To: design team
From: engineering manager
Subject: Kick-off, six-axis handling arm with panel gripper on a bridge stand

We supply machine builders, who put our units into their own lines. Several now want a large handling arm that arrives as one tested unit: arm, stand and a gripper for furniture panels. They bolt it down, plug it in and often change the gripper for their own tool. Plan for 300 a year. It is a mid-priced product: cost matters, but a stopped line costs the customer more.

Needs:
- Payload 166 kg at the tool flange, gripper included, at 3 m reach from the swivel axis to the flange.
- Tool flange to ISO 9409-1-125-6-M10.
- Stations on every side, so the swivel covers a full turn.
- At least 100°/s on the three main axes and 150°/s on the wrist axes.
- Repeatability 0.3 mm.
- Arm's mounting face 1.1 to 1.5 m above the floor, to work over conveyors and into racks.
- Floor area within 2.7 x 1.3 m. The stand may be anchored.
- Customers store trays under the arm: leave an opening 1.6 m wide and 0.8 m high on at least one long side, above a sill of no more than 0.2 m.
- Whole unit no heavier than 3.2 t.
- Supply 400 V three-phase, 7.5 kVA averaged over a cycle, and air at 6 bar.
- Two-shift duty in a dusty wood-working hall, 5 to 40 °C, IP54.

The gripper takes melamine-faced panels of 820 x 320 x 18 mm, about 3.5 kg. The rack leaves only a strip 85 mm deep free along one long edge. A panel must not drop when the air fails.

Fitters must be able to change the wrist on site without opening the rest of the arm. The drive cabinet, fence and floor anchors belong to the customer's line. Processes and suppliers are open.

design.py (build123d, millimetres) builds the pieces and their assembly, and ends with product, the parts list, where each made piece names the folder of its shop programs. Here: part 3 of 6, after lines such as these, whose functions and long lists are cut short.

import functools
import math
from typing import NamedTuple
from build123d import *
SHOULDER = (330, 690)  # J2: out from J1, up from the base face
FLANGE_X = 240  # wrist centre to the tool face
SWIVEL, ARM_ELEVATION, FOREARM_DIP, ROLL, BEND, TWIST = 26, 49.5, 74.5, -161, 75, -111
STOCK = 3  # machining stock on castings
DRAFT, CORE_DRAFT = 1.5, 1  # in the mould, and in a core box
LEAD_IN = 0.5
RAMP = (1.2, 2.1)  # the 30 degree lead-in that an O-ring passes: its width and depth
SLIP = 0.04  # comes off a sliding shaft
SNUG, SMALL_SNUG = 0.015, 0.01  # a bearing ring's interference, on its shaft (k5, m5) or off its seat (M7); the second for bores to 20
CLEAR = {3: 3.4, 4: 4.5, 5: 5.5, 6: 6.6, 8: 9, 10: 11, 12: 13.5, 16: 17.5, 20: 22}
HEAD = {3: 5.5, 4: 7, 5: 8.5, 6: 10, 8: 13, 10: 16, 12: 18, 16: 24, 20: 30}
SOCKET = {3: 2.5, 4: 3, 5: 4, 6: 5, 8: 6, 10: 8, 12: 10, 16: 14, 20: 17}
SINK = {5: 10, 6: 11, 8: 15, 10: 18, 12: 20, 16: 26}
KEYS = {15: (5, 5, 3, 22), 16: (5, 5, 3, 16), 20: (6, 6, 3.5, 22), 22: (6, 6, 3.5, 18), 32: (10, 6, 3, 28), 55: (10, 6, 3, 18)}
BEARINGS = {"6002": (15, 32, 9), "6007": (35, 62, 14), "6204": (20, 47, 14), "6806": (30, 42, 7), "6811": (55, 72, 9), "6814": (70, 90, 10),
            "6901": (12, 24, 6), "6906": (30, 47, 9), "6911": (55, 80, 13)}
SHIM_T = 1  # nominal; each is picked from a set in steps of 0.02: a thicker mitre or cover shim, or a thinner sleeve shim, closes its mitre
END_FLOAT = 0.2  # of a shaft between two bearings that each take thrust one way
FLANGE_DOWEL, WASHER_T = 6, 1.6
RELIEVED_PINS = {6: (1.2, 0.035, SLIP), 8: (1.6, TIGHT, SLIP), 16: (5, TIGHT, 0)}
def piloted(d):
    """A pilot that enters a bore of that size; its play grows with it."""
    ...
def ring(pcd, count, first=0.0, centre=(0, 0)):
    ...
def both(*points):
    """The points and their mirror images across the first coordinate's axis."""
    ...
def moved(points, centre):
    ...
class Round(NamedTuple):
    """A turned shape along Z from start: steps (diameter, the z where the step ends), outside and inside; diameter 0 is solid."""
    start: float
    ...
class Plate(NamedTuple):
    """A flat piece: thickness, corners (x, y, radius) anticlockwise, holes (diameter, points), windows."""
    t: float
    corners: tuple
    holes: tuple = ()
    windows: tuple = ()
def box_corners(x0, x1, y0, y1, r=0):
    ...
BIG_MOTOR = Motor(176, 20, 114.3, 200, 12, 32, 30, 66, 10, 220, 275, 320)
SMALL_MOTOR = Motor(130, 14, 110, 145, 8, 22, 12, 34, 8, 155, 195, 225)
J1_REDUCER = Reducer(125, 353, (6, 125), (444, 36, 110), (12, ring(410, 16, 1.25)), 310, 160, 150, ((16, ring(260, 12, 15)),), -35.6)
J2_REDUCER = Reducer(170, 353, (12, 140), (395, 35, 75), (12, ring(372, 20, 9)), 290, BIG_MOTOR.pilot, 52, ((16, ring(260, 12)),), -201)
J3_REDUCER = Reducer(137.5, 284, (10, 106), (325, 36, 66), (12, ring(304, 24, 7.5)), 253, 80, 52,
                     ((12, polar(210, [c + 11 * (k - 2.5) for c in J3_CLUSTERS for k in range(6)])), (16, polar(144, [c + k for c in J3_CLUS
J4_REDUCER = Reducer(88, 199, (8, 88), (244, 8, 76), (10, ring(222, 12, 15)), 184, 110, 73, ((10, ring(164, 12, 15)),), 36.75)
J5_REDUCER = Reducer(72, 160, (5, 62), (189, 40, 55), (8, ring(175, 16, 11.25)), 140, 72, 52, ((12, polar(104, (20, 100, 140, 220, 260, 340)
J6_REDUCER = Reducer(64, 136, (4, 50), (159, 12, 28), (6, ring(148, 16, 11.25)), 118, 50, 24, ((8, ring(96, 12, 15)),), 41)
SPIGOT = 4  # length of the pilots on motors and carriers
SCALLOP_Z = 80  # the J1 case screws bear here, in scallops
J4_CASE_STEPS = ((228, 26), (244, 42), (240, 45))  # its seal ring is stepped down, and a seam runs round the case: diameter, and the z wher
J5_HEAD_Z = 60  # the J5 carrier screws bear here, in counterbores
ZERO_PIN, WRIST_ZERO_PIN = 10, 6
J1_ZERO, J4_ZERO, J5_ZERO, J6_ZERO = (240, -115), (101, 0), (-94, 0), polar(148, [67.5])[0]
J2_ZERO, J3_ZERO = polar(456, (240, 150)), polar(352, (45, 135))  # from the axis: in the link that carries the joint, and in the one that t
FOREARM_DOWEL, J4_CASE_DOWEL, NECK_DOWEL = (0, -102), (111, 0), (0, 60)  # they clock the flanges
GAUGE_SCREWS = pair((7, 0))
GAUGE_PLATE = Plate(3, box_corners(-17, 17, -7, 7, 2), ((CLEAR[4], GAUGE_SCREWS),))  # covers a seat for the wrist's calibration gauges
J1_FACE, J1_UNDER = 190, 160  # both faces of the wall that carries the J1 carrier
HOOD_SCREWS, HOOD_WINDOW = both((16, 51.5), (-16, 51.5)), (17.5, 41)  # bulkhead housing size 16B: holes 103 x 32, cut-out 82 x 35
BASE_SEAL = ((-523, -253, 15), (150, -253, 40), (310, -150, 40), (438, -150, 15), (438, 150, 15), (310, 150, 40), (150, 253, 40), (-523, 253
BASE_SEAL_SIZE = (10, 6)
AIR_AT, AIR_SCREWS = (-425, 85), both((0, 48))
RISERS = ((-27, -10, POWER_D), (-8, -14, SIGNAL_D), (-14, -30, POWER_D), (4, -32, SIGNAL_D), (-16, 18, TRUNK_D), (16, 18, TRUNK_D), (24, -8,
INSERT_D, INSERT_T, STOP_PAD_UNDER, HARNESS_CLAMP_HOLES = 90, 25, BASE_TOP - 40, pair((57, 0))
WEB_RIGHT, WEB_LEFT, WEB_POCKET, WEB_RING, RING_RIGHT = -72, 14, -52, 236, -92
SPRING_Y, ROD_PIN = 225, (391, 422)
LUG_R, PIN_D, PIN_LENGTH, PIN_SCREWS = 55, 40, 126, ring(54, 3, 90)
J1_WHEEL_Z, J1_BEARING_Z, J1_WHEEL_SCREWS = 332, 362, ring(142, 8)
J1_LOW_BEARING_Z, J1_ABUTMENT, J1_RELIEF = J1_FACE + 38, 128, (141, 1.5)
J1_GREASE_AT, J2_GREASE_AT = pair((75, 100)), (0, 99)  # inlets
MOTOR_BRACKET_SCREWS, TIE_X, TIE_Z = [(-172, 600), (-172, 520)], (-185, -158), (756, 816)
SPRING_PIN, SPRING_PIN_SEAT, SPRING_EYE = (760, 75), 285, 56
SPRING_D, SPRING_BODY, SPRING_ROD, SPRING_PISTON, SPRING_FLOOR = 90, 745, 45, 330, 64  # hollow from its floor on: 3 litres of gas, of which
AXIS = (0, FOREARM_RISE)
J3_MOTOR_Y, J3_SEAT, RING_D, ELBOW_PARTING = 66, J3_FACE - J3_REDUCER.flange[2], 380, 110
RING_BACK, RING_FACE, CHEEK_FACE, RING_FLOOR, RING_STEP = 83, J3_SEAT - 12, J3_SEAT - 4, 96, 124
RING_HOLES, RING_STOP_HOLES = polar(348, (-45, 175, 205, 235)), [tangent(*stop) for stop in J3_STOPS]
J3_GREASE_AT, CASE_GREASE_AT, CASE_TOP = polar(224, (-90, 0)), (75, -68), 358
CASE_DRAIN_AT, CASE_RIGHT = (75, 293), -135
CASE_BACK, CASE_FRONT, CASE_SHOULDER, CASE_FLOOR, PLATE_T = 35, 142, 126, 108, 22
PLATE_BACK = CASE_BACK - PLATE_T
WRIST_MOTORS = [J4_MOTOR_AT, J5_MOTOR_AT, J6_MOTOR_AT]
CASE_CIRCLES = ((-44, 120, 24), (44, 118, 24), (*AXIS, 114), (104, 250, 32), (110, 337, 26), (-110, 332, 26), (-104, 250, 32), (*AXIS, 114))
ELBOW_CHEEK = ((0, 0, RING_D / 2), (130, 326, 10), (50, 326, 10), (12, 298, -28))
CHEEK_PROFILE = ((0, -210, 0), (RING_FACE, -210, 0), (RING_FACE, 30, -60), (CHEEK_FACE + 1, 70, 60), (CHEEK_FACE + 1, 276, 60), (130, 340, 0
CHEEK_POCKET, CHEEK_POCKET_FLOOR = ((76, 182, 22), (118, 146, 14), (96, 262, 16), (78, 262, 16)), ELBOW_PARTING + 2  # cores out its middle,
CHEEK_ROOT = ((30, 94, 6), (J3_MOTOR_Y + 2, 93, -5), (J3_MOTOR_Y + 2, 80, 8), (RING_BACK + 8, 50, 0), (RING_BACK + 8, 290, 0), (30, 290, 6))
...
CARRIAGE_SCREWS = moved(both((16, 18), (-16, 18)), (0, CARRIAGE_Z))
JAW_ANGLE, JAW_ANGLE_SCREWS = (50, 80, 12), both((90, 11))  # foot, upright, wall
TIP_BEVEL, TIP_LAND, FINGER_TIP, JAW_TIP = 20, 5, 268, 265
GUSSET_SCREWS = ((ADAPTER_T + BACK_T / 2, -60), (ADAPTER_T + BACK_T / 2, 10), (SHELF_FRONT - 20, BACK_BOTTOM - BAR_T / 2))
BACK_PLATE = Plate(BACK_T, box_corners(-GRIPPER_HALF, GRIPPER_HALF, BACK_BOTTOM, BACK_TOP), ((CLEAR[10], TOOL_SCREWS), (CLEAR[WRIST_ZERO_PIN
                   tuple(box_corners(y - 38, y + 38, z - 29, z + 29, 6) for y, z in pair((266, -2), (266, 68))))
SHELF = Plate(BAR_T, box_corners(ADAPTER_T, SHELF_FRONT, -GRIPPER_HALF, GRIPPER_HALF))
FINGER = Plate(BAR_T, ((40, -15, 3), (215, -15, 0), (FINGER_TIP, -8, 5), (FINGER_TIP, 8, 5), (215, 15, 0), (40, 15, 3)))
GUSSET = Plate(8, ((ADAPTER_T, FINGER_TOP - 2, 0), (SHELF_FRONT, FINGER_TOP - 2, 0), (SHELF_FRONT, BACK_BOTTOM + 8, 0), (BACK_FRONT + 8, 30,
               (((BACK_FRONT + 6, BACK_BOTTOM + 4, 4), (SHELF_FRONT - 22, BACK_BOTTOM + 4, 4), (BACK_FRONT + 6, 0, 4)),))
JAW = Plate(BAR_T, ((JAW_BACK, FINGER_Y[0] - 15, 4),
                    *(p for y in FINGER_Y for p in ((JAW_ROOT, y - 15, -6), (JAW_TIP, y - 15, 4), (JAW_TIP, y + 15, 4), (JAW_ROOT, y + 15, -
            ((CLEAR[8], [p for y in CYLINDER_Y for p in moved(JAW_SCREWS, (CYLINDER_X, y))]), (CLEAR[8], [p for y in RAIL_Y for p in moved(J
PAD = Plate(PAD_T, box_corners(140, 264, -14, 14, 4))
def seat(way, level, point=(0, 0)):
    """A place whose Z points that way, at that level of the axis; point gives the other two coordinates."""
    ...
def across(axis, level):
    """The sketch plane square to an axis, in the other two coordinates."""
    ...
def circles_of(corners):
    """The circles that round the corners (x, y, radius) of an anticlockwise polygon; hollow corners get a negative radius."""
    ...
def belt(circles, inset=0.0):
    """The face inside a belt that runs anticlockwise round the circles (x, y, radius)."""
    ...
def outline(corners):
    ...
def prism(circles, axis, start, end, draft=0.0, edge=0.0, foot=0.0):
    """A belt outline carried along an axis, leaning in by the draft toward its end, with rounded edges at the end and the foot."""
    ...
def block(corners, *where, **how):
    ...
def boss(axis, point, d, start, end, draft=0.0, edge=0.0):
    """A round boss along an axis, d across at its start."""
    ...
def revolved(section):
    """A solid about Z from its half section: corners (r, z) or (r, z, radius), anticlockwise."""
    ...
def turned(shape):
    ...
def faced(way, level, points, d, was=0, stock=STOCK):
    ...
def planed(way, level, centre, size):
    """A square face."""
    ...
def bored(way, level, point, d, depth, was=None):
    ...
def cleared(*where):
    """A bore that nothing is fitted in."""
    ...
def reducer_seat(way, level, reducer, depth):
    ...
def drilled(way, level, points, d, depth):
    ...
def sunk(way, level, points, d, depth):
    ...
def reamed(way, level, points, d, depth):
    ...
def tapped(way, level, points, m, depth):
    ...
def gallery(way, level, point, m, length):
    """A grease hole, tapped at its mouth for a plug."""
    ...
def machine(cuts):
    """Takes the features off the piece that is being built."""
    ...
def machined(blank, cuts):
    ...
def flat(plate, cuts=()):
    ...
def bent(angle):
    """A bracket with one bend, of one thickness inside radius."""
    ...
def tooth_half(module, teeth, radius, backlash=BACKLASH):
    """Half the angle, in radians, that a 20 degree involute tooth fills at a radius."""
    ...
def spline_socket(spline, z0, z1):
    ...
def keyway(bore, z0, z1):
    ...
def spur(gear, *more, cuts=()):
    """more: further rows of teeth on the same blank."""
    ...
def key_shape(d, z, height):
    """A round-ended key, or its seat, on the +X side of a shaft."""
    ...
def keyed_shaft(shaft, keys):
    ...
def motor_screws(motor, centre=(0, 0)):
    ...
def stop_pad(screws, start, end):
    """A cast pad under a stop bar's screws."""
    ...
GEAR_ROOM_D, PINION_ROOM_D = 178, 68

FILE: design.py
ELBOW_CUTS = [
    faced("+Y", J3_SEAT, [(0, 0)], 338, J3_REDUCER.body - 2 * STOCK), reducer_seat("+Y", J3_SEAT, J3_REDUCER, 42), tapped("+Y", J3_SEAT, J3_REDUCER.case_screws[1], 12, 33),
    reamed("+Y", CHEEK_FACE, J3_ZERO[1:], ZERO_PIN, 15),
    planed("-Y", J3_MOTOR_Y, (0, 0), BIG_MOTOR.square + 2), bored("-Y", J3_MOTOR_Y, (0, 0), BIG_MOTOR.pilot, RING_FLOOR - J3_MOTOR_Y + 1),
    tapped("-Y", J3_MOTOR_Y, motor_screws(BIG_MOTOR), 12, 23),
    faced("+X", CASE_FRONT, [AXIS], 232, 66), bored("+X", CASE_FRONT, AXIS, FOREARM_PILOT, 6, 66), bored("+X", CASE_FRONT - 6, AXIS, BEARINGS["6911"][1] - SNUG, CASE_FRONT - 6 - J4_BEARING_X, 66),
    tapped("+X", CASE_FRONT, moved(FOREARM_SCREWS, AXIS), 10, 25), reamed("+X", CASE_FRONT, moved([FOREARM_DOWEL], AXIS), FLANGE_DOWEL, 9),
    tapped("-X", CASE_BACK, PLATE_SCREWS, 8, 20), reamed("-X", CASE_BACK, PLATE_DOWELS, 8, 12)]
ELBOW_JIG_CUTS = [tapped("+Y", RING_FACE, RING_HOLES, 10, RING_FACE - RING_BACK + 3), *(tapped("+Y", RING_FACE, holes, 12, 27) for holes in RING_STOP_HOLES), tapped("+X", EAR_FACE, CASE_EARS, 8, 28),
                  tapped("-Y", RING_BACK, J3_GREASE_AT, 10, RING_FLOOR - RING_BACK + 3), tapped("+Z", CASE_TOP + 2, [CASE_GREASE_AT], 10, 37), gallery("-Y", CASE_RIGHT - 1, CASE_DRAIN_AT, 10, 38)]


def case_outline(margin):
    return tuple((y, z, r + margin) for y, z, r in CASE_CIRCLES)


@functools.cache
def elbow_skin():
    """Drafted both ways from a parting across the J3 axis."""
    pad = BIG_MOTOR.square / 2
    with BuildPart() as skin:
        add([prism(ELBOW_CHEEK, "Y", ELBOW_PARTING, end, DRAFT, edge=edge) for end, edge in ((CHEEK_FACE, 3), (RING_BACK, 6))])
        add(block(CHEEK_PROFILE, "X", -RING_D, RING_D), mode=Mode.INTERSECT)
        add(boss("Y", (0, 0), 332, RING_FACE - 1, J3_SEAT + STOCK, 4))
        add(block(box_corners(-pad, pad, -pad, pad, 14), "Y", RING_BACK + 2, J3_MOTOR_Y - STOCK, 4))
        add([stop_pad(holes, ELBOW_PARTING, end) for holes in RING_STOP_HOLES for end in (RING_FACE, ELBOW_PARTING - 12)])
        add(block(CHEEK_ROOT, "X", CASE_BACK + STOCK - 1, CASE_FRONT - STOCK - 1))
        add([prism(case_outline(MOTOR_ROOM), "X", -RING_D, CASE_BACK + STOCK, edge=GUSSET_FILLET), boss("X", AXIS, 248, RING_D, CASE_FRONT - STOCK, edge=7)], mode=Mode.SUBTRACT)
        add(prism(CASE_CIRCLES, "X", CASE_BACK - STOCK, CASE_SHOULDER, edge=10))
        add(prism(CHEEK_POCKET, "Y", CHEEK_FACE + 1, CHEEK_POCKET_FLOOR, 3, edge=10), mode=Mode.SUBTRACT)
        add(boss("X", AXIS, 226, CASE_SHOULDER - 14, CASE_FRONT + STOCK, 1))
        loft([across("Y", y) * outline(box_corners(x, EAR_FACE, CASE_TOP - 14, top, 3)) for y, x, top in EAR], ruled=True)
    return skin.part


@functools.cache
def elbow_casting():
    return elbow_skin() - ring_room() - elbow_room()


def ring_room():
    pilot, case, carrier = BIG_MOTOR.pilot / 2 - STOCK, J3_REDUCER.body / 2 - STOCK, J3_REDUCER.carrier / 2 + 3.5
    return seat("+Y", 0) * revolved(((0, J3_MOTOR_Y - 10), (pilot, J3_MOTOR_Y - 10), (pilot, RING_FLOOR), (carrier, RING_FLOOR, 3), (carrier, RING_STEP), (case, RING_STEP, 4), (case, J3_SEAT + 10), (0, J3_SEAT + 10)))


@functools.cache
def elbow_room():
    with BuildPart() as room:
        add(boss("X", AXIS, GEAR_ROOM_D, CASE_BACK - 20, CASE_FLOOR, edge=8))
        add([boss("X", p, PINION_ROOM_D, CASE_BACK - 20, CASE_FLOOR, edge=8) for p in WRIST_MOTORS[:2]])
        add(boss("X", AXIS, 66, CASE_FLOOR - 10, CASE_FRONT + 20))
    return room.part


def make_elbow_housing():
    with BuildPart() as part:
        add(elbow_casting())
        add(prism(case_outline(CASE_PAD), "X", CASE_BACK - STOCK - 1, CASE_BACK), mode=Mode.SUBTRACT)
        machine(ELBOW_CUTS + ELBOW_JIG_CUTS)
    return part.part


MOTOR_PLATE_CIRCLES = ((-46, 114, 20), (46, 114, 20), (*AXIS, 113), (112, 248, 22), (116, 342, 18), (-116, 342, 18), (-112, 248, 22), (*AXIS, 113))
MOTOR_PLATE_CUTS = [
    *(bored("-X", PLATE_BACK, p, SMALL_MOTOR.pilot, SPIGOT + 1, 0) for p in WRIST_MOTORS), *(bored("-X", PLATE_BACK + SPIGOT + 1, p, 62, PLATE_T - SPIGOT - 1, 0) for p in WRIST_MOTORS),
    drilled("-X", PLATE_BACK, PLATE_SCREWS, CLEAR[8], PLATE_T), sunk("-X", PLATE_BACK, PLATE_SCREWS, SINK[8], 14), reamed("-X", PLATE_BACK, PLATE_DOWELS, 8, PLATE_T),
    tapped("-X", PLATE_BACK, [p for at in WRIST_MOTORS for p in motor_screws(SMALL_MOTOR, at)], 8, 14),
    bored("+X", CASE_BACK, AXIS, BEARINGS["6002"][1] - SNUG, CASE_BACK - J6_BEARING_X, 0), bored("+X", J6_BEARING_X, AXIS, 26, 4, 0), tapped("+X", CASE_BACK, moved(BEARING_PLATE_SCREWS, AXIS), 4, 10)]


def make_motor_plate():
    return machined(prism(MOTOR_PLATE_CIRCLES, "X", PLATE_BACK, CASE_BACK), MOTOR_PLATE_CUTS)


def make_bearing_plate():
    return flat(BEARING_PLATE)


def make_elbow_bracket():
    return bent(ELBOW_BRACKET)


def make_elbow_stay():
    return bent(ELBOW_STAY)


# ================================================================ forearm and extension: cast tubes, turned at both ends
def blended(line):
    """The line with its corners rounded as far as their sides allow; those of flanges get a small radius."""
    corners = []
    for before, point, after in zip(line, line[1:], line[2:]):
        a, b = Vector(point) - Vector(before), Vector(after) - Vector(point)
        turn = math.radians(a.get_angle(b))
        corners.append((*point, 0.45 * min(a.length, b.length, 90) / math.tan(turn / 2) if turn < 0.6 else 2.5))
    return [line[0], *corners, line[-1]]


def shell(outside, inside, ends):
    """A cast tube from its outer and inner lines (r, z); ends: the cored radius at each end."""
    (_, z0), (_, z1) = outside[0], outside[-1]
    bore = ((ends[0], z0), *inside, (ends[1], z1))
    return revolved((*blended(outside), *blended(bore)[::-1]))


# the lathe's work: stepped bores (diameter, z of the mouth, z of the floor), and other rings (r0, r1, z0, z1) that come off the casting
FOREARM_BORES = ((J4_REDUCER.body, J4_SEAT, J4_SEAT - 14), (BEARINGS["6814"][1], J4_WALLS[0], J4_WALLS[0] - 10), (J4_SEALS[0][1], J4_WALLS[0] - 10, J4_WALLS[0] - 19))
EXTENSION_BORES = ((J4_REDUCER.spigot, J4_FACE, J4_WALLS[1]), (BEARINGS["6811"][1], J4_WALLS[1], J4_WALLS[1] + 9 + END_FLOAT), (J4_SEALS[1][1], J4_WALLS[1] + 9 + END_FLOAT, J4_WALLS[1] + 18),
                   (SLEEVE_PILOT, EXTENSION_END, EXTENSION_END - 13))
FOREARM_TURNED = ((0, 130, 120, CASE_FRONT - SPIGOT), (piloted(FOREARM_PILOT) / 2, 130, 120, CASE_FRONT), (92.5, 130, FOREARM_FLANGE, 190), (0, 130, J4_SEAT, 900), (101.5, 130, 820, FOREARM_SEAT))
EXTENSION_TURNED = ((0, 120, 940, J4_FACE), (0, 120, EXTENSION_END, 1300), (72.5, 120, EXTENSION_SEAT, 1000))

FOREARM_CUTS = [drilled("-Z", CASE_FRONT, FOREARM_SCREWS, CLEAR[10], FOREARM_FLANGE - CASE_FRONT), drilled("+Z", J4_SEAT, J4_REDUCER.case_screws[1], CLEAR[10], J4_SEAT - FOREARM_SEAT),
                reamed("-Z", CASE_FRONT, [FOREARM_DOWEL], FLANGE_DOWEL, 9), reamed("+Z", J4_SEAT, [J4_CASE_DOWEL], FLANGE_DOWEL, 9), gallery("-Y", J4_OUTLET[0] - 1, (0, J4_OUTLET[1]), 10, 30),
                tapped("+Y", HOSE_SEAT, [(x, z) for z in HOSE_BOSSES for x, _ in HOSE_CLAMP_HOLES], 6, 12)]
EXTENSION_CUTS = [drilled("-Z", J4_FACE, J4_REDUCER.carrier_screws[0][1], CLEAR[10], EXTENSION_SEAT - J4_FACE), tapped("+Z", EXTENSION_END, NECK_SCREWS, 8, 20),
                  reamed("-Z", J4_FACE, [J4_ZERO], WRIST_ZERO_PIN, EXTENSION_SEAT - J4_FACE), reamed("+Z", EXTENSION_END, [NECK_DOWEL], FLANGE_DOWEL, 9), gallery("+Y", J4_INLET[0] + 1, (0, J4_INLET[1]), 10, 56),
                  *(tapped("-X", x, moved(GAUGE_SCREWS, (0, z)), 4, 7) for x, z in EXTENSION_GAUGES)]


def gauge_pad():
    """The cast seat under a gauge plate, with its face at z = 0."""
    return block(box_corners(-20, 20, -10, 10, 4), "Z", -8, 0, 8)


@functools.cache
def forearm_casting():
    with BuildPart() as casting:
        add(shell(FOREARM_OUTSIDE, FOREARM_INSIDE, (46, J4_REDUCER.body / 2 - STOCK)))
        add([prism(((-24, z, 13), (24, z, 13)), "Y", 68.5, HOSE_SEAT, 6, edge=2) - boss("Z", (0, 0), 150, z - 20, z + 20) for z in HOSE_BOSSES])
    return casting.part


@functools.cache
def extension_casting():
    with BuildPart() as casting:
        add(shell(EXTENSION_OUTSIDE, EXTENSION_INSIDE, (EXTENSION_INSIDE[0][0], EXTENSION_INSIDE[-1][0])))
        add([seat("-X", x, (0, z)) * gauge_pad() for x, z in EXTENSION_GAUGES])
    return casting.part


def bore_lead(d):
    return RAMP if d == J4_REDUCER.body else (LEAD_IN, LEAD_IN)


def lathed(casting, rings, bores, cuts, chamfers=()):
    with BuildPart() as part:
        add(casting)
        for section in (*(((r0, z0), (r1, z0), (r1, z1), (r0, z1)) for r0, r1, z0, z1 in rings), *chamfers):
            add(revolved(section), mode=Mode.SUBTRACT)
        machine([bored("+Z" if mouth > floor else "-Z", mouth, (0, 0), d, abs(mouth - floor))._replace(lead=bore_lead(d)) for d, mouth, floor in bores] + cuts)
    return part.part


def make_forearm():
    r, z = piloted(FOREARM_PILOT) / 2, CASE_FRONT - SPIGOT
    return lathed(forearm_casting(), FOREARM_TURNED, FOREARM_BORES, FOREARM_CUTS, [((r - LEAD_IN, z), (r, z), (r, z + LEAD_IN))])


def make_extension():
    return lathed(extension_casting(), EXTENSION_TURNED, EXTENSION_BORES, EXTENSION_CUTS)


def make_gauge_plate():
    return flat(GAUGE_PLATE)


# ================================================================ wrist shafts and gears
def splined(blank, spline, z0, z1):
    with BuildPart() as part:
        add(blank)
        add(spline_socket(spline, z0, z1), mode=Mode.SUBTRACT)
    return part.part


def make_j4_shaft():
    return keyed_shaft(turned(J4_SHAFT), J4_KEYS)


def make_j4_spacer():
    return turned(J4_SPACER)


def make_j5_shaft():
    return spur(J5_SHAFT_TEETH, J5_WHEEL_SEAT)


def make_j5_stub():
    return keyed_shaft(spur(J5_STUB_TEETH), J5_STUB_KEYS)


def make_j5_coupling():
    return splined(turned(J5_COUPLING), J5_SPLINE, SHAFT_SPLINE[0], STUB_SPLINE[1])


def make_j6_coupling():
    return splined(turned(J6_COUPLING), J6_SPLINE, SHAFT_SPLINE[0], STUB_SPLINE[1])


def make_j6_spacer():
    return turned(J6_SPACER)


def make_j6_shaft():
    return keyed_shaft(spur(J6_SHAFT_TEETH), J6_KEYS)


def make_j6_stub():
    return keyed_shaft(spur(J6_STUB_TEETH), J6_STUB_KEYS)


@functools.cache
def make_cross_shaft():
    return keyed_shaft(turned(CROSS_SHAFT), CROSS_KEYS)


def make_j4_wheel():
    return spur(J4_WHEEL)


def make_j5_wheel():
    return splined(spur(J5_WHEEL), J5_WHEEL_SPLINE, J5_WHEEL.z0, J5_WHEEL.z1)


def make_j6_wheel():
    return spur(J6_WHEEL)


def make_j4_pinion():
    return spur(J4_PINION)


def make_j5_pinion():
    return spur(J5_PINION)


def make_j6_pinion():
    return spur(J6_PINION)


def make_cross_wheel():
    return spur(CROSS_WHEEL)


# ================================================================ wrist body and bend housing
NECK_ROOM_D, NECK_SECTIONS = 77, ((NECK_FLANGE - 2, 50, 50), (-150, 51, 45), (-105, 52, 44), (-60, 52, 45), (-25, 52, 48))  # x, half width, half height
BARREL_ROOM_D, MITRE_ROOM_D, NECK_COLLAR = 64, 69, (-106, -80)  # the collar carries the sleeve under its bearings
NECK_SEAT = (105, 2)  # the back of the flange is faced for the screws, in to this diameter, and has so much stock
WRIST_BODY_CUTS = [
    faced("+Y", BARREL_HALF, [(0, 0)], BARREL_D + 2, BARREL_ROOM_D), bored("+Y", BARREL_HALF, (0, 0), J5_REDUCER.spigot, BARREL_HALF - BIG_MITRE_BEARING[0] + END_FLOAT, BARREL_ROOM_D),
    cleared("+Y", BIG_MITRE_BEARING[0] - END_FLOAT, (0, 0), MITRE_ROOM_D, 16, BARREL_ROOM_D), tapped("+Y", BARREL_HALF, J5_REDUCER.carrier_screws[0][1], 12, 19),
    faced("-Y", -BARREL_HALF, [(0, 0)], BARREL_D + 2, 46), bored("-Y", -BARREL_HALF, (0, 0), TRUNNION_PILOT, BARREL_HALF + WRIST_FLOOR + 1), tapped("-Y", -BARREL_HALF, TRUNNION_SCREWS, 6, 16),
    faced("-X", NECK_END, [(0, 0)], NECK_FLANGE_D + 4, NECK_ROOM_D), bored("-X", NECK_END, (0, 0), SLEEVE_LANDS[0], 24, NECK_ROOM_D), bored("-X", NECK_COLLAR[0], (0, 0), SLEEVE_LANDS[1], NECK_COLLAR[1] - NECK_COLLAR[0] + 1),
    drilled("-X", NECK_END, NECK_SCREWS, CLEAR[8], NECK_FLANGE - NECK_END), tapped("-X", NECK_END, SLEEVE_SCREWS, 4, 8), reamed("-X", NECK_END, [NECK_DOWEL], FLANGE_DOWEL, 9)]
WRIST_BODY_JIG_CUTS = [gallery("+Z", BARREL_D / 2, (0, 0), 10, 43), reamed("-Y", -NECK_SECTIONS[2][1] - 0.5, [J5_ZERO], WRIST_ZERO_PIN, 9)]


@functools.cache
def wrist_body_skin():
    with BuildPart() as skin:
        add(boss("Y", (0, 0), BARREL_D, -BARREL_HALF - STOCK, BARREL_HALF + STOCK))
        loft([across("X", x) * outline(box_corners(-w, w, -h, h, min(w, h) - (1 if x < -170 else 5))) for x, w, h in NECK_SECTIONS])
        add(boss("X", (0, 0), NECK_FLANGE_D, NECK_END - STOCK, NECK_FLANGE + NECK_SEAT[1]))
    return skin.part


@functools.cache
def wrist_body_room():
    with BuildPart() as room:
        add(boss("Y", (0, 0), BARREL_ROOM_D, BARREL_HALF + 20, WRIST_FLOOR, edge=5))
        add(boss("Y", (0, 0), 46, 0, -BARREL_HALF - 20))
        add(boss("X", (0, 0), NECK_ROOM_D, NECK_END - 20, -14, edge=8))
        add(seat("+X", 0) * plain_ring(SLEEVE_LANDS[1] - 2 * STOCK, NECK_ROOM_D + 2, *NECK_COLLAR), mode=Mode.SUBTRACT)
    return room.part


@functools.cache
def wrist_body_casting():
    return wrist_body_skin() - wrist_body_room()


def make_wrist_body():
    with BuildPart() as part:
        add(wrist_body_casting())
        add(seat("+X", NECK_FLANGE) * plain_ring(NECK_SEAT[0], NECK_FLANGE_D + 2, 0, NECK_SEAT[1] + 1), mode=Mode.SUBTRACT)
        machine(WRIST_BODY_CUTS + WRIST_BODY_JIG_CUTS)
    return part.part


SLEEVE = Round(NECK_END - SHIM_T - 5, ((piloted(SLEEVE_PILOT), NECK_END - SHIM_T), (SLEEVE_LANDS[0] - SLIP, NECK_END + 22), (SLEEVE_LANDS[1] - SLIP, 6 - BIG_MITRE_SEAT[1])),
               ((STUB_SEAL[1], SLEEVE_BEARINGS[0]), *bore_clipped(62, -BIG_MITRE_SEAT[1], 1), (62 - SNUG, 6 - BIG_MITRE_SEAT[1])))
SLEEVE_CUTS = [drilled("-Z", SLEEVE.start, SLEEVE_SCREWS, CLEAR[4], NECK_END - SHIM_T - SLEEVE.start)]


def make_bearing_sleeve():
    return machined(turned(SLEEVE), SLEEVE_CUTS)


def make_sleeve_shim():
    return flat(SLEEVE_SHIM)


TRUNNION_CUTS = [drilled("+Z", TRUNNION.end, TRUNNION_SCREWS, CLEAR[6], TRUNNION.end - BARREL_HALF), sunk("+Z", TRUNNION.end, TRUNNION_SCREWS, SINK[6], 7),
                 tapped("+Z", TRUNNION.end, RETAINER_SCREWS, 4, 10)]


def make_trunnion():
    return machined(turned(TRUNNION), TRUNNION_CUTS)


def make_retainer():
    return flat(RETAINER)


NOSE_BEARING, NOSE_FLOOR = (CROSS_X + z for z in SMALL_MITRE_BEARING)
TRUNNION_ROOM_D, MITRE_ROOM_Y = 92, (-43, 28)
BEND_HOUSING_CUTS = [
    faced("+Y", J5_SEAT, [(0, 0)], CHEEK_D + 8, J5_REDUCER.body - 2 * STOCK), reducer_seat("+Y", J5_SEAT, J5_REDUCER, J5_SEAT - CHEEK_INNER + 1), tapped("+Y", J5_SEAT, J5_REDUCER.case_screws[1], 8, 22),
    planed("-Y", OBLONG_FACE, (49, 0), 274), bored("-Y", OBLONG_FLOOR, (0, 0), BEARINGS["6816"][1], 1 - CHEEK_INNER - OBLONG_FLOOR, TRUNNION_ROOM_D),
    faced("-Y", -CROSS_GEAR[0], [(CROSS_X, 0)], 74, 44), bored("-Y", -CROSS_GEAR[0], (CROSS_X, 0), BEARINGS["6204"][1] - SNUG, CROSS_GEAR[0] - CROSS_BEARINGS[0], 44), tapped("-Y", OBLONG_FACE, OBLONG_SCREWS, 5, 12),
    faced("+X", J6_SEAT, [(0, 0)], 170, J6_REDUCER.body - 2 * STOCK), faced("+X", NOSE_FLOOR, [(0, 0)], 102, 38), reducer_seat("+X", J6_SEAT, J6_REDUCER, 24),
    bored("+X", NOSE_FLOOR, (0, 0), BEARINGS["6906"][1] - SNUG, NOSE_FLOOR - NOSE_BEARING, 38), cleared("+X", NOSE_BEARING, (0, 0), 43, 8, 38)]
FIXTURE_CUTS = [tapped("-Y", OBLONG_FLOOR, FIXTURE_HOLES, 8, 3 - CHEEK_INNER - OBLONG_FLOOR)]
BEND_HOUSING_JIG_CUTS = [
    tapped("+X", J6_SEAT, J6_REDUCER.case_screws[1], 6, 16), reamed("+X", J6_SEAT, [J6_ZERO], FLANGE_DOWEL, 9), reamed("-Y", -CHEEK_INNER - 12, [J5_ZERO], WRIST_ZERO_PIN, 12),
    tapped("+X", NOSE_FLOOR, NOSE_PLUGS, 8, 42), drilled("+X", NOSE_FLOOR, both((-34, 15)), 5, 18),  # the last two let grease through to the mitre gears
    tapped("+X", NOSE_FLOOR, RETAINER_SCREWS, 4, 10), tapped("-Y", -CROSS_GEAR[0], moved(RETAINER_SCREWS, (CROSS_X, 0)), 4, 10),
    *(tapped(side, level, moved([(b, a) for a, b in GAUGE_SCREWS], at), 4, 7) for side, level, at in BEND_GAUGES)]


def drafted_slab(y0, y1):
    """What lies between two faces across Y that lean together from the parting at z = 0."""
    lean = CHEEK_D * math.tan(math.radians(DRAFT))
    return block(((y0, 0, 0), (y0 + lean, -CHEEK_D, 0), (y1 - lean, -CHEEK_D, 0), (y1, 0, 0), (y1 - lean, CHEEK_D, 0), (y0 + lean, CHEEK_D, 0)), "X", -CHEEK_D, CHEEK_D)


@functools.cache
def bend_housing_skin():
    """Drafted both ways from a parting through the J5 and J6 axes."""
    with BuildPart() as skin:
        with BuildPart():  # the cheek of the J5 reducer
            add(prism(((0, 0, CHEEK_D / 2), (150, 0, 44)), "Y", CHEEK_INNER, J5_SEAT - 4, edge=8, foot=12))
            add(drafted_slab(CHEEK_INNER, J5_SEAT - 4), mode=Mode.INTERSECT)
            add(boss("Y", (0, 0), CHEEK_D, J5_SEAT - 18, J5_SEAT + STOCK))
        with BuildPart():  # the cheek of the cross wheels, with the lug of the zero pin
            add(prism(OBLONG, "Y", -CHEEK_INNER, OBLONG_FACE - STOCK, foot=8))
            add(prism(((*J5_ZERO, 9), (-66, 0, 18)), "Y", -CHEEK_INNER, -CHEEK_INNER - 12, edge=2))
            add(drafted_slab(2 * OBLONG_FACE, -CHEEK_INNER), mode=Mode.INTERSECT)
        add(seat("+X", 0) * revolved(NOSE[1:] + NOSE[:1]))
        add(prism(((CROSS_X, 0, 30), (150, 0, 50)), "Y", -CHEEK_INNER - 5, CHEEK_INNER + 5))
        add([seat(*gauge) * Rot(0, 0, 90) * gauge_pad() for gauge in BEND_GAUGES])
    return skin.part


def reducer_room():
    """The J5 reducer's seat as cast; its core runs on across the gap between the cheeks."""
    rough = J5_REDUCER.body / 2 - STOCK
    return seat("+Y", 0) * revolved(((0, 2 - CHEEK_INNER), (TRUNNION_ROOM_D / 2, 2 - CHEEK_INNER), (TRUNNION_ROOM_D / 2, CHEEK_INNER - 9), (rough, CHEEK_INNER - 1), (rough, J5_SEAT + 20), (0, J5_SEAT + 20)))


@functools.cache
def oblong_room():
    with BuildPart() as room:
        add(prism([(x, z, r - 15) for x, z, r in OBLONG], "Y", OBLONG_FACE - 20, OBLONG_FLOOR, edge=3))
        add(boss("Y", (CROSS_X, 0), 72, OBLONG_FLOOR, -CROSS_GEAR[0] - STOCK, 10), mode=Mode.SUBTRACT)
        add(boss("Y", (0, 0), TRUNNION_ROOM_D, 2 - CHEEK_INNER, OBLONG_FLOOR - 5))
        add(boss("Y", (CROSS_X, 0), 44, OBLONG_FLOOR - 10, MITRE_ROOM_Y[0] + 4))
    return room.part


@functools.cache
def nose_room():
    with BuildPart() as room:
        add(block(((CROSS_X - 23.5, -23.5, 22), (NOSE_BEARING - 6, -23.5, 6), (NOSE_BEARING - 6, 23.5, 6), (CROSS_X - 23.5, 23.5, 22)), "Y", *MITRE_ROOM_Y, edge=4, foot=4))
        add(seat("+X", 0) * revolved(((0, CROSS_X), (19, CROSS_X), (19, NOSE_FLOOR + STOCK), (52, NOSE_FLOOR + STOCK), (61, 156, 2), (61, 170), (J6_REDUCER.body / 2 - STOCK, 173),
                                      (J6_REDUCER.body / 2 - STOCK, J6_SEAT + 20), (0, J6_SEAT + 20))))
    return room.part


@functools.cache
def bend_housing_casting():
    return bend_housing_skin() - reducer_room() - oblong_room() - nose_room()


def make_bend_housing():
    return machined(bend_housing_casting(), FIXTURE_CUTS + BEND_HOUSING_CUTS + BEND_HOUSING_JIG_CUTS)


ROUND_COVER_CUTS = [drilled("+Z", ROUND_COVER.end, J5_REDUCER.case_screws[1], CLEAR[8], ROUND_COVER.end - ROUND_COVER.inside[0][1]),
                    sunk("+Z", ROUND_COVER.end, J5_REDUCER.case_screws[1], SINK[8], ROUND_COVER.end - ROUND_COVER_SEAT), tapped("+Z", ROUND_COVER.end, [ROUND_COVER_PLUG], 10, ROUND_COVER.end - COVER_BEARING + 3)]


def make_round_cover():
    return machined(turned(ROUND_COVER), ROUND_COVER_CUTS)


OBLONG_COVER_CUTS = [drilled("+Z", OBLONG_COVER_T, OBLONG_SCREWS, CLEAR[5], OBLONG_COVER_T), tapped("+Z", OBLONG_COVER_T, OBLONG_PLUGS, 10, OBLONG_COVER_T + 3)]


def make_oblong_cover():
    return machined(prism(OBLONG, "Z", 0, OBLONG_COVER_T), OBLONG_COVER_CUTS)


TOOL_FLANGE_CUTS = [drilled("+Z", FLANGE_X, J6_REDUCER.carrier_screws[0][1], CLEAR[8], FLANGE_X - J6_FACE), sunk("+Z", FLANGE_X, J6_REDUCER.carrier_screws[0][1], 14, 9),
                    tapped("+Z", FLANGE_X, TOOL_SCREWS, 10, FLANGE_X - J6_FACE + 3), reamed("+Z", FLANGE_X, [TOOL_DOWEL], 10, 10), reamed("+Z", FLANGE_X, [J6_ZERO], WRIST_ZERO_PIN, FLANGE_X - J6_FACE)]


def make_tool_flange():
    return machined(turned(TOOL_FLANGE), TOOL_FLANGE_CUTS)


# ================================================================ gripper
ADAPTER_CUTS = [drilled("+Z", ADAPTER_T, TOOL_SCREWS, CLEAR[10], ADAPTER_T), reamed("+Z", ADAPTER_T, [TOOL_DOWEL], 10, ADAPTER_T), drilled("+Z", ADAPTER_T, [J6_ZERO], CLEAR[WRIST_ZERO_PIN], ADAPTER_T)]
CYLINDER_HOLES = [p for y in CYLINDER_Y for p in moved(CYLINDER_SCREWS, (y, 0))]
RAIL_HOLES = [p for y in RAIL_Y for p in moved(RAIL_SCREWS, (y, 0))]
BACK_PLATE_CUTS = [drilled("+Z", BACK_T, CYLINDER_HOLES, CLEAR[8], BACK_T), tapped("+Z", BACK_T, VALVE_SCREWS, 5, BACK_T + 2), tapped("+Z", BACK_T, HOSE_GRIP_SCREWS, 6, BACK_T + 2),
                   tapped("-Y", BACK_BOTTOM, [(y, x - ADAPTER_T) for x, y in SHELF_SCREWS], 6, 18),
                   tapped("+Z", BACK_T, RAIL_HOLES, 5, BACK_T + 2), *(tapped(way, side * GRIPPER_HALF, [(z, x - ADAPTER_T) for x, z in GUSSET_SCREWS[:2]], 5, 14) for way, side in (("+X", 1), ("-X", -1)))]
SHELF_CUTS = [drilled("+Z", BAR_T, SHELF_SCREWS, CLEAR[6], BAR_T), tapped("+Z", BAR_T, [(x, y) for x in FINGER_SCREW_X for y in FINGER_Y], 8, BAR_T + 3),
              *(tapped(way, side * GRIPPER_HALF, [(GUSSET_SCREWS[2][0], BAR_T / 2)], 5, 14) for way, side in (("+Y", 1), ("-Y", -1)))]
FINGER_CUTS = [drilled("+Z", BAR_T, [(x, 0) for x in FINGER_SCREW_X], CLEAR[8], BAR_T)]
JAW_ANGLE_CUTS = [drilled("-X", CARRIAGE_FACE, CARRIAGE_SCREWS, CLEAR[5], JAW_ANGLE[2]), tapped("-Z", JAW_UNDER + BAR_T, JAW_ANGLE_SCREWS, 8, JAW_ANGLE[2] + 3)]


def bevelled(blank, x, z, side):
    """Tapers the tips that end at x, from the height z on: above (side = 1) or below (-1)."""
    with BuildPart() as part:
        add(blank)
        split(bisect_by=Plane((x, 0, z), z_dir=Vector(0, 0, side).rotate(Axis.Y, side * TIP_BEVEL)), keep=Keep.BOTTOM)
    return part.part


def make_adapter():
    return machined(turned(ADAPTER), ADAPTER_CUTS)


def make_back_plate():
    return flat(BACK_PLATE, BACK_PLATE_CUTS)


def make_shelf():
    return flat(SHELF, SHELF_CUTS)


def make_finger():
    return bevelled(flat(FINGER, FINGER_CUTS), FINGER_TIP, BAR_T - TIP_LAND, -1)


def make_end_gusset():
    return flat(GUSSET)


def make_jaw():
    return bevelled(flat(JAW), JAW_TIP, TIP_LAND, 1)


def make_jaw_angle():
    foot, upright, wall = JAW_ANGLE
    with BuildPart() as part:
        with BuildSketch(Plane.XZ), Locations((CARRIAGE_FACE, JAW_UNDER + BAR_T)):
            Rectangle(foot, wall, align=Align.MIN)
            Rectangle(wall, upright, align=Align.MIN)
        extrude(amount=CARRIAGE_SIZE[0] / 2, both=True)
        machine(JAW_ANGLE_CUTS)
    return part.part


def make_pad():
    return flat(PAD)


# ================================================================ bought parts, to their catalogue sizes
def sleeve(bore, outside, width):
    return turned(Round(0, ((outside, width),), ((bore, width),)))


def plain_ring(bore, outside, z0, z1):
    return revolved(((bore / 2, z0), (outside / 2, z0), (outside / 2, z1), (bore / 2, z1)))


@functools.cache
def cap_screw(m, length):
    """ISO 4762."""
    with BuildPart() as part:
        add(revolved(((0, -length), (m / 2 - 0.6, -length), (m / 2, 0.6 - length), (m / 2, 0), (HEAD[m] / 2, 0), (HEAD[m] / 2, 0.9 * m), (HEAD[m] / 2 - 0.1 * m, m), (0, m))))
        with BuildSketch(Plane.XY.offset(m)):
            RegularPolygon(SOCKET[m] / 2, 6, major_radius=False)
        extrude(amount=-0.55 * m, mode=Mode.SUBTRACT)
    return part.part


@functools.cache
def hex_bolt(m, length):
    """ISO 4017."""
    with BuildPart() as part:
        with BuildSketch():
            RegularPolygon(0.75 * m, 6, major_radius=False)
        extrude(amount=0.625 * m)
        add(boss("Z", (0, 0), m, 0, -length))
    return part.part


def tapping_screw():
    """2.9 x 9.5, with a pan head."""
    return revolved(((0, -9.5), (0.3, -9.5), (1.45, -7.2), (1.45, 0), (2.75, 0), (2.75, 1.4), (1.8, 2.4), (0, 2.4)))


def hex_nut(bore, across_flats, height):
    with BuildPart() as part:
        with BuildSketch():
            RegularPolygon(across_flats / 2, 6, major_radius=False)
            Circle(bore / 2, mode=Mode.SUBTRACT)
        extrude(amount=height)
    return part.part


def lock_nut():
    """ISO 7040 M6."""
    return hex_nut(6, 10, 5.2) + revolved(((3, 5.2), (4.7, 5.2), (4, 7), (3, 7)))


def gland():
    """M12 x 1.5, for cables of 3 to 6.5 mm."""
    return hex_nut(6.5, 15, 3.5) + revolved(((3.25, -8), (6, -8), (6, 5.5), (8.4, 5.5), (8.4, 16), (6, 22), (3.25, 22)))


EARTH_LEAD = (-18, 0, 3.5)


def ring_terminal():
    return flat(Plate(1, box_corners(-10, 6, -6, 6, 5), ((6.4, [(0, 0)]),))) + block(box_corners(EARTH_LEAD[0], -8, -3.5, 3.5, 1), "Z", 0, 2 * EARTH_LEAD[2])


def plug_screw(m, length):
    """ISO 4026."""
    with BuildPart() as part:
        add(boss("Z", (0, 0), m, 0, -length))
        with BuildSketch():
            RegularPolygon(m / 4, 6, major_radius=False)
        extrude(amount=-m / 2, mode=Mode.SUBTRACT)
    return part.part


def dowel(d, length):
    return turned(Round(0, ((d, length),)))


def diamond_pin(d, length, shank):
    """Above its shank, which is pressed in, it keeps two lands, on its Y axis."""
    land, tight, play = RELIEVED_PINS[d]
    with BuildPart() as part:
        add(turned(Round(0, ((d + tight, shank), (d - play, length)))))
        with BuildSketch(Plane.XY.offset(shank)):
            Circle(d)
            Polygon((0.35 * d, 0), (land / 2, d / 2), (-land / 2, d / 2), (-0.35 * d, 0), (-land / 2, -d / 2), (land / 2, -d / 2), align=None, mode=Mode.SUBTRACT)
        extrude(amount=length, mode=Mode.SUBTRACT)
    return part.part


def o_ring(bore, cord):
    with BuildPart() as part:
        Torus((bore + cord) / 2, cord / 2)
    return part.part


def circlip(groove, width, back):
    """For a shaft or a bore; its lugs are left off"""
    inside, outside = sorted((groove, back))
    with BuildPart() as part:
        with BuildSketch():
            Circle(outside / 2)
            Circle(inside / 2, mode=Mode.SUBTRACT)
            Rectangle(outside, 0.15 * groove, align=(Align.MAX, Align.CENTER), mode=Mode.SUBTRACT)
        extrude(amount=width)
    return part.part


def parallel_key(d):
    return key_shape(d, 0, KEYS[d][1])


def bearing_ring(size, outer):
    """One ring of a ball bearing; the balls and seals are counted with the outer one."""
    bore, outside, width = BEARINGS[size]
    land, groove = bore / 2 + 0.16 * (outside - bore), 0.06 * (outside - bore)
    r, gap = (outside / 2, 0.03) if outer else (bore / 2, 0)
    edge = -LEAD_IN if outer else LEAD_IN
    rim = [(r + edge, 0), (r, LEAD_IN), (r, width - LEAD_IN), (r + edge, width)]
    race = [(land + gap, width), (land + gap, 0.7 * width - gap), (land - groove + gap, 0.7 * width - gap), (land - groove + gap, 0.3 * width + gap), (land + gap, 0.3 * width + gap), (land + gap, 0)]
    return revolved(tuple(rim + race if outer else (rim + race)[::-1]))


def lip_seal(shaft, seat_d, width, under=0):
    """Its open side, at z = 0, faces the grease; under: how much its track is smaller than the nominal shaft."""
    inside, outside = (shaft - under) / 2, (seat_d + 0.3) / 2
    lip, case, back = min(2, (seat_d - shaft) / 8), min(3, (seat_d - shaft) / 5), width - min(3, 0.4 * width)
    return revolved(((inside, 0), (inside + lip, 0), (inside + lip, back), (outside - case, back), (outside - case, 0), (outside, 0), (outside, width), (inside, width)))


def eye_bolt():
    """DIN 580 M20."""
    with BuildPart() as part:
        add(revolved(((0, -30), (10, -30), (10, 0), (20, 0), (20, 6), (12, 16), (0, 16))))
        with Locations(Location((0, 0, 38), (90, 0, 0))):
            Torus(28, 8)
    return part.part


def octagon(across_flats, z0, z1):
    return block([(x, y, 6) for x, y in ring(across_flats / math.cos(math.pi / 8), 8, 22.5)], "Z", z0, z1)


def face_groove(bore, cord):
    """The groove of an O-ring in a flat face: 22% squeeze, 75% full."""
    return plain_ring(bore - 0.3 * cord, bore + 2.4 * cord, 0, 0.78 * cord)


def motor_seal(motor):
    """Bore and cord of the O-ring in a motor's flange."""
    return (124, 3) if motor is BIG_MOTOR else (116, 2)


def plug_way(motor):
    """The plugs of the large motors open to the rear, those of the small ones toward the flange."""
    return 1 if motor is BIG_MOTOR else -1


def motor_plugs(motor):
    """Where the power and the encoder cable leave their angled plugs, in the motor's coordinates."""
    way = plug_way(motor)
    return Vector(motor.square / 2 + 24, -14, motor.stator - 32 + 44 * way), Vector(motor.square / 2 + 14, 18, motor.encoder - 18 + 36 * way)

def angled_plug(end, d, root, reach):
    """A keyed round socket on a motor's +X side with its right-angle plug, which reaches along Z."""
    with BuildPart() as part:
        add(boss("X", (end.Y, end.Z - reach), d - 2, root, end.X))
        add(boss("Z", (end.X, end.Y), d, end.Z - reach - math.copysign(d / 2 + 2, reach), end.Z, edge=2))
    return part.part


@functools.cache
def motor_stator(motor):
    half = motor.square / 2
    with BuildPart() as part:
        add(block(box_corners(-half, half, -half, half, 10), "Z", 0, motor.flange))
        add(boss("Z", (0, 0), piloted(motor.pilot), 0, -SPIGOT))
        add(octagon(motor.square - 2, motor.flange, motor.stator))
        add(angled_plug(motor_plugs(motor)[0], 0.2 * motor.square, half - 8, 44 * plug_way(motor)))
        add(turned(Round(-SPIGOT - 1, ((motor.shaft + 8.1, 30), (0.56 * motor.square + 2, motor.stator - 20), (motor.shaft + 0.1, motor.stator + 1)))), mode=Mode.SUBTRACT)
        add(face_groove(*motor_seal(motor)), mode=Mode.SUBTRACT)
        machine([drilled("+Z", motor.flange, motor_screws(motor), CLEAR[motor.screw], motor.flange)])
    return part.part


def rotor_cuts(motor):
    return [tapped("-Z", -motor.tip, [(0, 0)], motor.end_screw, 2.5 * motor.end_screw)]


@functools.cache
def motor_rotor(motor):
    """Shaft with its key, and the magnet drum."""
    with BuildPart() as part:
        add(turned(Round(-motor.tip, ((motor.shaft - SLIP, -motor.shoulder), (motor.shaft + 8, 30.2), (0.56 * motor.square, motor.stator - 20.2), (motor.shaft, motor.brake - 5), (12, motor.brake + 20)))))
        add(key_shape(motor.shaft, -(motor.tip + motor.shoulder) / 2, KEYS[motor.shaft][1]))
        machine(rotor_cuts(motor))
    return part.part


@functools.cache
def motor_brake(motor):
    with BuildPart() as part:
        add(octagon(motor.square - 8, motor.stator, motor.brake))
        add(boss("Z", (0, 0), motor.shaft + 1, motor.stator, motor.brake), mode=Mode.SUBTRACT)
    return part.part


@functools.cache
def motor_encoder(motor):
    with BuildPart() as part:
        add(boss("Z", (0, 0), 0.64 * motor.square, motor.brake, motor.encoder, 2, edge=5))
        add(angled_plug(motor_plugs(motor)[1], 20, 0.2 * motor.square, 36 * plug_way(motor)))
        add(boss("Z", (0, 0), 13, motor.brake, motor.brake + 22), mode=Mode.SUBTRACT)
    return part.part


def reducer_seal(reducer):
    """Bore and cord of the O-ring on a case's pilot, and its z."""
    cord = 3 if reducer.body > 190 else 2
    return reducer.body - 1.5 * cord, cord, reducer.flange[1] - 6 if reducer is J5_REDUCER else reducer.flange[2] + 6


def carrier_seal(reducer):
    """Bore and cord of the O-ring in a carrier's face: round its spigot, on J2 round the grease inlet, and on J5 round the screws, which pass through the grease."""
    return (126, 2) if reducer is J5_REDUCER else (220, 3) if reducer is J2_REDUCER else (round(reducer.spigot) + 10, 3 if reducer.body > 190 else 2)


def case_cuts(reducer):
    m, points = reducer.case_screws
    _, z0, z1 = reducer.flange
    if reducer is J4_REDUCER:
        return [tapped("+Z", z1, points, m, 24), reamed("+Z", z1, [J4_CASE_DOWEL], FLANGE_DOWEL, 9), reamed("-Z", z0, [J4_ZERO], WRIST_ZERO_PIN, 9)]
    scallops = [sunk("-Z", z0, points, 24, SCALLOP_Z - z0), sunk("-Z", z0, [(x * 1.06, y * 1.06) for x, y in points], 30, SCALLOP_Z - z0)] * (reducer is J1_REDUCER)
    pin_hole = [reamed("+Z", z1, [(J6_ZERO[0], -J6_ZERO[1])], FLANGE_DOWEL, z1 - z0)] * (reducer is J6_REDUCER)
    return [drilled("+Z", z1, points, CLEAR[m], z1 - z0), *scallops, *pin_hole]


def reducer_case(reducer):
    """Pin ring with the main bearings' outer races."""
    (z0, z1), (flange, f0, f1), (bore, cord, seal_z) = reducer.case, reducer.flange, reducer_seal(reducer)
    outside = ((piloted(reducer.body), f0),) * (f0 > z0) + J4_CASE_STEPS * (reducer is J4_REDUCER) + ((flange, f1), (piloted(reducer.body), z1))
    inside = ((reducer.carrier + 0.1, 0.35 * reducer.length + 0.05), (reducer.carrier - 7.9, 0.6 * reducer.length - 0.05), (reducer.carrier + 0.1, z1))
    with BuildPart() as part:
        add(turned(Round(z0, outside, inside)))
        add(plain_ring(bore, reducer.body + 1, seal_z - 0.7 * cord, seal_z + 0.7 * cord), mode=Mode.SUBTRACT)
        machine(case_cuts(reducer))
    return part.part


def carrier_cuts(reducer):
    if reducer is J5_REDUCER:
        m, points = reducer.carrier_screws[0]
        return [drilled("+Z", reducer.length, points, CLEAR[m], reducer.length), sunk("+Z", reducer.length, points, SINK[m], reducer.length - J5_HEAD_Z)]
    grease_way = [drilled("-Z", 0, [(J2_GREASE_AT[0], -J2_GREASE_AT[1])], 10, reducer.length)] * (reducer is J2_REDUCER)
    return [tapped("-Z", 0, points, m, 2.2 * m) for m, points in reducer.carrier_screws] + grease_way


def reducer_carrier(reducer):
    """Carrier with its cranks and cycloid discs, which stay undrawn."""
    outside = ((piloted(reducer.spigot), 0), (reducer.carrier, 0.35 * reducer.length), (reducer.carrier - 8, 0.6 * reducer.length), (reducer.carrier, reducer.length))
    steps = ((106, J1_LOW_BEARING_Z - J1_FACE - J1_RELIEF[1]), (J1_RELIEF[0], J1_LOW_BEARING_Z - J1_FACE)) * (reducer is J1_REDUCER)
    return machined(turned(Round(-SPIGOT, outside, (*steps, (reducer.bore, reducer.length)))) - face_groove(*carrier_seal(reducer)), carrier_cuts(reducer))


J1_INPUT_CUTS = [tapped("+Z", J1_WHEEL_Z, J1_WHEEL_SCREWS, 8, 16)]
INPUT_HEAD_Z = -BIG_MOTOR.tip - 10


def input_gear(length):
    """A reducer's input gear on a large motor's shaft; its teeth stay undrawn."""
    with BuildPart() as part:
        add(turned(Round(-length, ((50, -BIG_MOTOR.shoulder),), ((17, INPUT_HEAD_Z), (CLEAR[10], -BIG_MOTOR.tip - 1), (BIG_MOTOR.shaft, -BIG_MOTOR.shoulder)))))
        add(keyway(BIG_MOTOR.shaft, -BIG_MOTOR.tip, -BIG_MOTOR.shoulder), mode=Mode.SUBTRACT)
    return part.part


def keyed_input(shape, d, z):
    return turned(shape) + key_shape(d, z, KEYS[d][1])


@functools.cache
def mitre_gear(teeth):
    """A straight mitre gear with its apex at the origin and a tooth on +X."""
    big, m, cone = teeth == MITRE_TEETH[0], MITRE_MODULE, MITRE_MODULE * teeth / math.sqrt(2)
    (z0, z1), bore, face = (BIG_MITRE_SEAT, 32, 0.22) if big else (SMALL_MITRE_SEAT, 15, 0.3)
    on_cone = lambda distance, height: ((distance + height * distance / cone) / math.sqrt(2), (distance - height * distance / cone) / math.sqrt(2))
    toe, top = cone - face * cone, teeth + 0.75
    root, heel = on_cone(toe, -2.8), on_cone(cone, -4)
    if big:  # the recess takes a bearing, and under it the spread circlip
        socket_r, journal = (BEARINGS["6906"][1] - SNUG) / 2, (BEARINGS["6811"][0] + SNUG) / 2
        recess = ((22, z0), (22, SMALL_MITRE_BEARING[1]), (socket_r, SMALL_MITRE_BEARING[1]), (socket_r, root[1] + LEAD_IN))
        hub = ((29.5, BIG_MITRE_BEARING[0]), (journal, BIG_MITRE_BEARING[0]), (journal, BIG_MITRE_BEARING[1], LEAD_IN), (24, BIG_MITRE_BEARING[1]), (24, z1 - 2.5), (21.5, z1))
    else:
        journal, shoulder = (BEARINGS["6906"][0] + SNUG) / 2, SMALL_MITRE_BEARING[0] - SHIM_T
        recess, hub = ((12, z0),), ((heel[0], shoulder), (journal, shoulder), (journal, z1, LEAD_IN))
    star = []
    for k in range(teeth):
        flank = [(on_cone(cone, h), math.sqrt(2) * tooth_half(m, teeth * math.sqrt(2), cone + h)) for h in (-1.25 * m, -0.7 * m, -0.3 * m, 0.1 * m, 0.6 * m, 1.1 * m)]
        star += [Vector(r / z, 0).rotate(Axis.Z, 360 * k / teeth + side * math.degrees(half)) for side in (-1, 1) for (r, z), half in flank[::-side]]
    with BuildPart() as part:
        loft([Face(Wire.make_polygon([p * z + Vector(0, 0, z) for p in star])) for z in (8, z1 + 1)], ruled=True)
        add(revolved(((bore / 2, z0), *recess, root, on_cone(toe, m), (top, top * on_cone(cone, m)[1] / on_cone(cone, m)[0]), (top, 2 * teeth - top), heel, *hub, (bore / 2, z1))), mode=Mode.INTERSECT)
        add(keyway(bore, z0 - 1, z1), mode=Mode.SUBTRACT)
    return part.part


SPRING_LENGTH = (Vector(ROD_PIN) - Vector(SHOULDER) - Vector(SPRING_PIN).rotate(Axis.Z, ARM_ELEVATION)).length


def spring_eye():
    return seat("+X", -SPRING_EYE / 2) * sleeve(PIN_D, 72, SPRING_EYE)


def gas_spring_cylinder():
    """Its eye is at the origin, with the pin along X."""
    with BuildPart() as part:
        add(turned(Round(26, ((50, 50), (SPRING_D, SPRING_BODY - 14), (SPRING_D - 14, SPRING_BODY)), ((0, SPRING_FLOOR), (SPRING_D - 12, SPRING_BODY - 20), (SPRING_ROD + 0.1, SPRING_BODY)))))
        add(boss("Z", (0, 30), 11, SPRING_BODY - 1, SPRING_BODY + 12, edge=1))  # the charging valve, reached through the arm's mouth
        add(spring_eye())
    return part.part


def gas_spring_rod():
    with BuildPart() as part:
        add(turned(Round(-SPRING_PISTON - 24, ((SPRING_D - 12.1, -SPRING_PISTON), (SPRING_ROD, -26)))))
        add(spring_eye())
    return part.part


def saddle(d, holes):
    """A saddle clamp with its rubber lining, which grips a hose that runs along Y."""
    r, t, reach = d / 2, 2.5, holes[0][0] + 8
    with BuildPart() as part:
        with BuildSketch(Plane.XZ):
            with Locations((0, r)):
                Circle(r + t)
            Rectangle(2 * (r + t), r, align=(Align.CENTER, Align.MIN))
            Rectangle(2 * reach, t, align=(Align.CENTER, Align.MIN))
            with Locations((0, r)):
                Circle(r, mode=Mode.SUBTRACT)
            Rectangle(2 * r, r, align=(Align.CENTER, Align.MIN), mode=Mode.SUBTRACT)
            Rectangle(2 * reach, r, align=(Align.CENTER, Align.MAX), mode=Mode.SUBTRACT)
        extrude(amount=10, both=True)
        machine([drilled("+Z", t, holes, CLEAR[6], t)])
    return part.part


def grommet():
    """A rubber bush whose flange lies under z = 0."""
    return turned(Round(-3, ((GROMMET_D + 4, 0), (GROMMET_D + 0.4, 7)), ((HOSE_D + 0.5, 7),)))


def end_bush(outside, bore, inside):
    """Keeps cables off a tube's edge; its flange lies under z = 0."""
    return turned(Round(-3, ((outside - 1, 0), (bore + 0.6, 12)), ((inside, 12),)))


def base_seal():
    """Drawn free; the base squeezes it onto the deck."""
    width, height = BASE_SEAL_SIZE
    with BuildPart() as part:
        extrude(outline(BASE_SEAL) - belt(circles_of(BASE_SEAL), width), amount=height)
    return part.part


def harness_insert():
    """Drawn free; its seat squeezes it onto the cables."""
    return machined(boss("Z", (0, 0), INSERT_D + 5, 0, INSERT_T), [drilled("+Z", INSERT_T, [(x, y)], d, INSERT_T) for x, y, d in RISERS])


def cable_tie():
    """Round the turret's motor leads and through the bracket, across X."""
    loop = lambda wall: box_corners(WEB_RIGHT - 25 - wall, WEB_RIGHT + wall, TIE_Z[0] + 2 - wall, TIE_Z[1] - 2 + wall, 0.5 + wall)
    return block(loop(1.4), "X", -2.4, 2.4) + block(box_corners(WEB_RIGHT + 1, WEB_RIGHT + 7, TIE_Z[0] + 10, TIE_Z[0] + 18, 1), "X", -4, 4) - block(loop(0), "X", -3, 3)


SADDLE_T, HOOD_FLANGE, HOOD_GLAND = 2.5, 4, (0, 22, 128)


def bulkhead_socket():
    with BuildPart() as part:
        add(block(box_corners(-21.5, 21.5, -56.5, 56.5, 4), "Z", 0, HOOD_FLANGE))
        add(block(box_corners(-21.5, 21.5, -46.5, 46.5, 5), "Z", HOOD_FLANGE, 29))
        add(block(box_corners(-17, 17, -40, 40, 3), "Z", -14, 0))
        machine([drilled("+Z", HOOD_FLANGE, HOOD_SCREWS, CLEAR[4], HOOD_FLANGE)])
    return part.part


def hood():
    """The plug's hood with its locking lever and gland."""
    with BuildPart() as part:
        add(block(((-46.5, 29, 0), (46.5, 29, 0), (46.5, 100, 6), (-5, 100, 8), (-46.5, 66, 8)), "X", -21.5, 21.5, edge=3, foot=3))
        add([block(((-30, 30, 3), (12, 30, 3), (12, 48, 3), (-30, 40, 3)), "X", side * 20, side * 27) for side in (1, -1)])
        add(boss("Z", HOOD_GLAND[:2], 34, 98, HOOD_GLAND[2], edge=4))
    return part.part


AIR_INLET, AIR_PORTS = (-62, 0, 18), [(62, y, 18) for y in (-22, 22)]


def air_block():
    with BuildPart() as part:
        add(block(box_corners(-40, 40, -58, 58, 4), "Z", 0, 34, edge=2))
        add([boss("X", (y, z), 20, math.copysign(38, x), x, edge=2) for x, y, z in (AIR_INLET, *AIR_PORTS)])
        machine([drilled("+Z", 34, AIR_SCREWS, CLEAR[6], 34)])
    return part.part


ELBOW_BOX = ((0, 68), (44, 168), 124)  # along the bracket's X and Z, and its depth
ELBOW_BOX_CUTS = [tapped("-Y", ELBOW_BRACKET.t, ELBOW_BOX_SCREWS, 5, 10)]
BOX_GLAND = 14
# the glands of each motor's power and encoder lead
BOX_GLANDS = {3: [seat("+Y", ELBOW_BOX[2], p) for p in ((14, 154), (14, 133))], 4: [seat("+Z", ELBOW_BOX[1][1], p) for p in ((18, 36), (18, 62))],
              5: [seat("+Y", ELBOW_BOX[2], p) for p in ((54, 104), (50, 151))], 6: [seat("+Y", ELBOW_BOX[2], p) for p in ((14, 64), (14, 86))]}


def junction_box():
    (x0, x1), (z0, z1), depth = ELBOW_BOX
    with BuildPart() as part:
        add(block(box_corners(x0, x1, z0, z1, 6), "Y", ELBOW_BRACKET.t, depth, edge=4))
        add([at * boss("Z", (0, 0), d, -1, BOX_GLAND, edge=2) for glands in BOX_GLANDS.values() for at, d in zip(glands, (19, 15))])
        machine(ELBOW_BOX_CUTS)
    return part.part


CYLINDER_BOTTOM, TOOL_PLATE_TOP = JAW_UNDER + 2 * BAR_T + JAW_STROKE, JAW_UNDER + 2 * BAR_T
CYLINDER_CUTS = [tapped("-X", BACK_FRONT, CYLINDER_SCREWS, 8, 18)]
SLIDE_CUTS = [tapped("-Z", JAW_UNDER + BAR_T, moved(JAW_SCREWS, (CYLINDER_X, 0)), 8, BAR_T)]
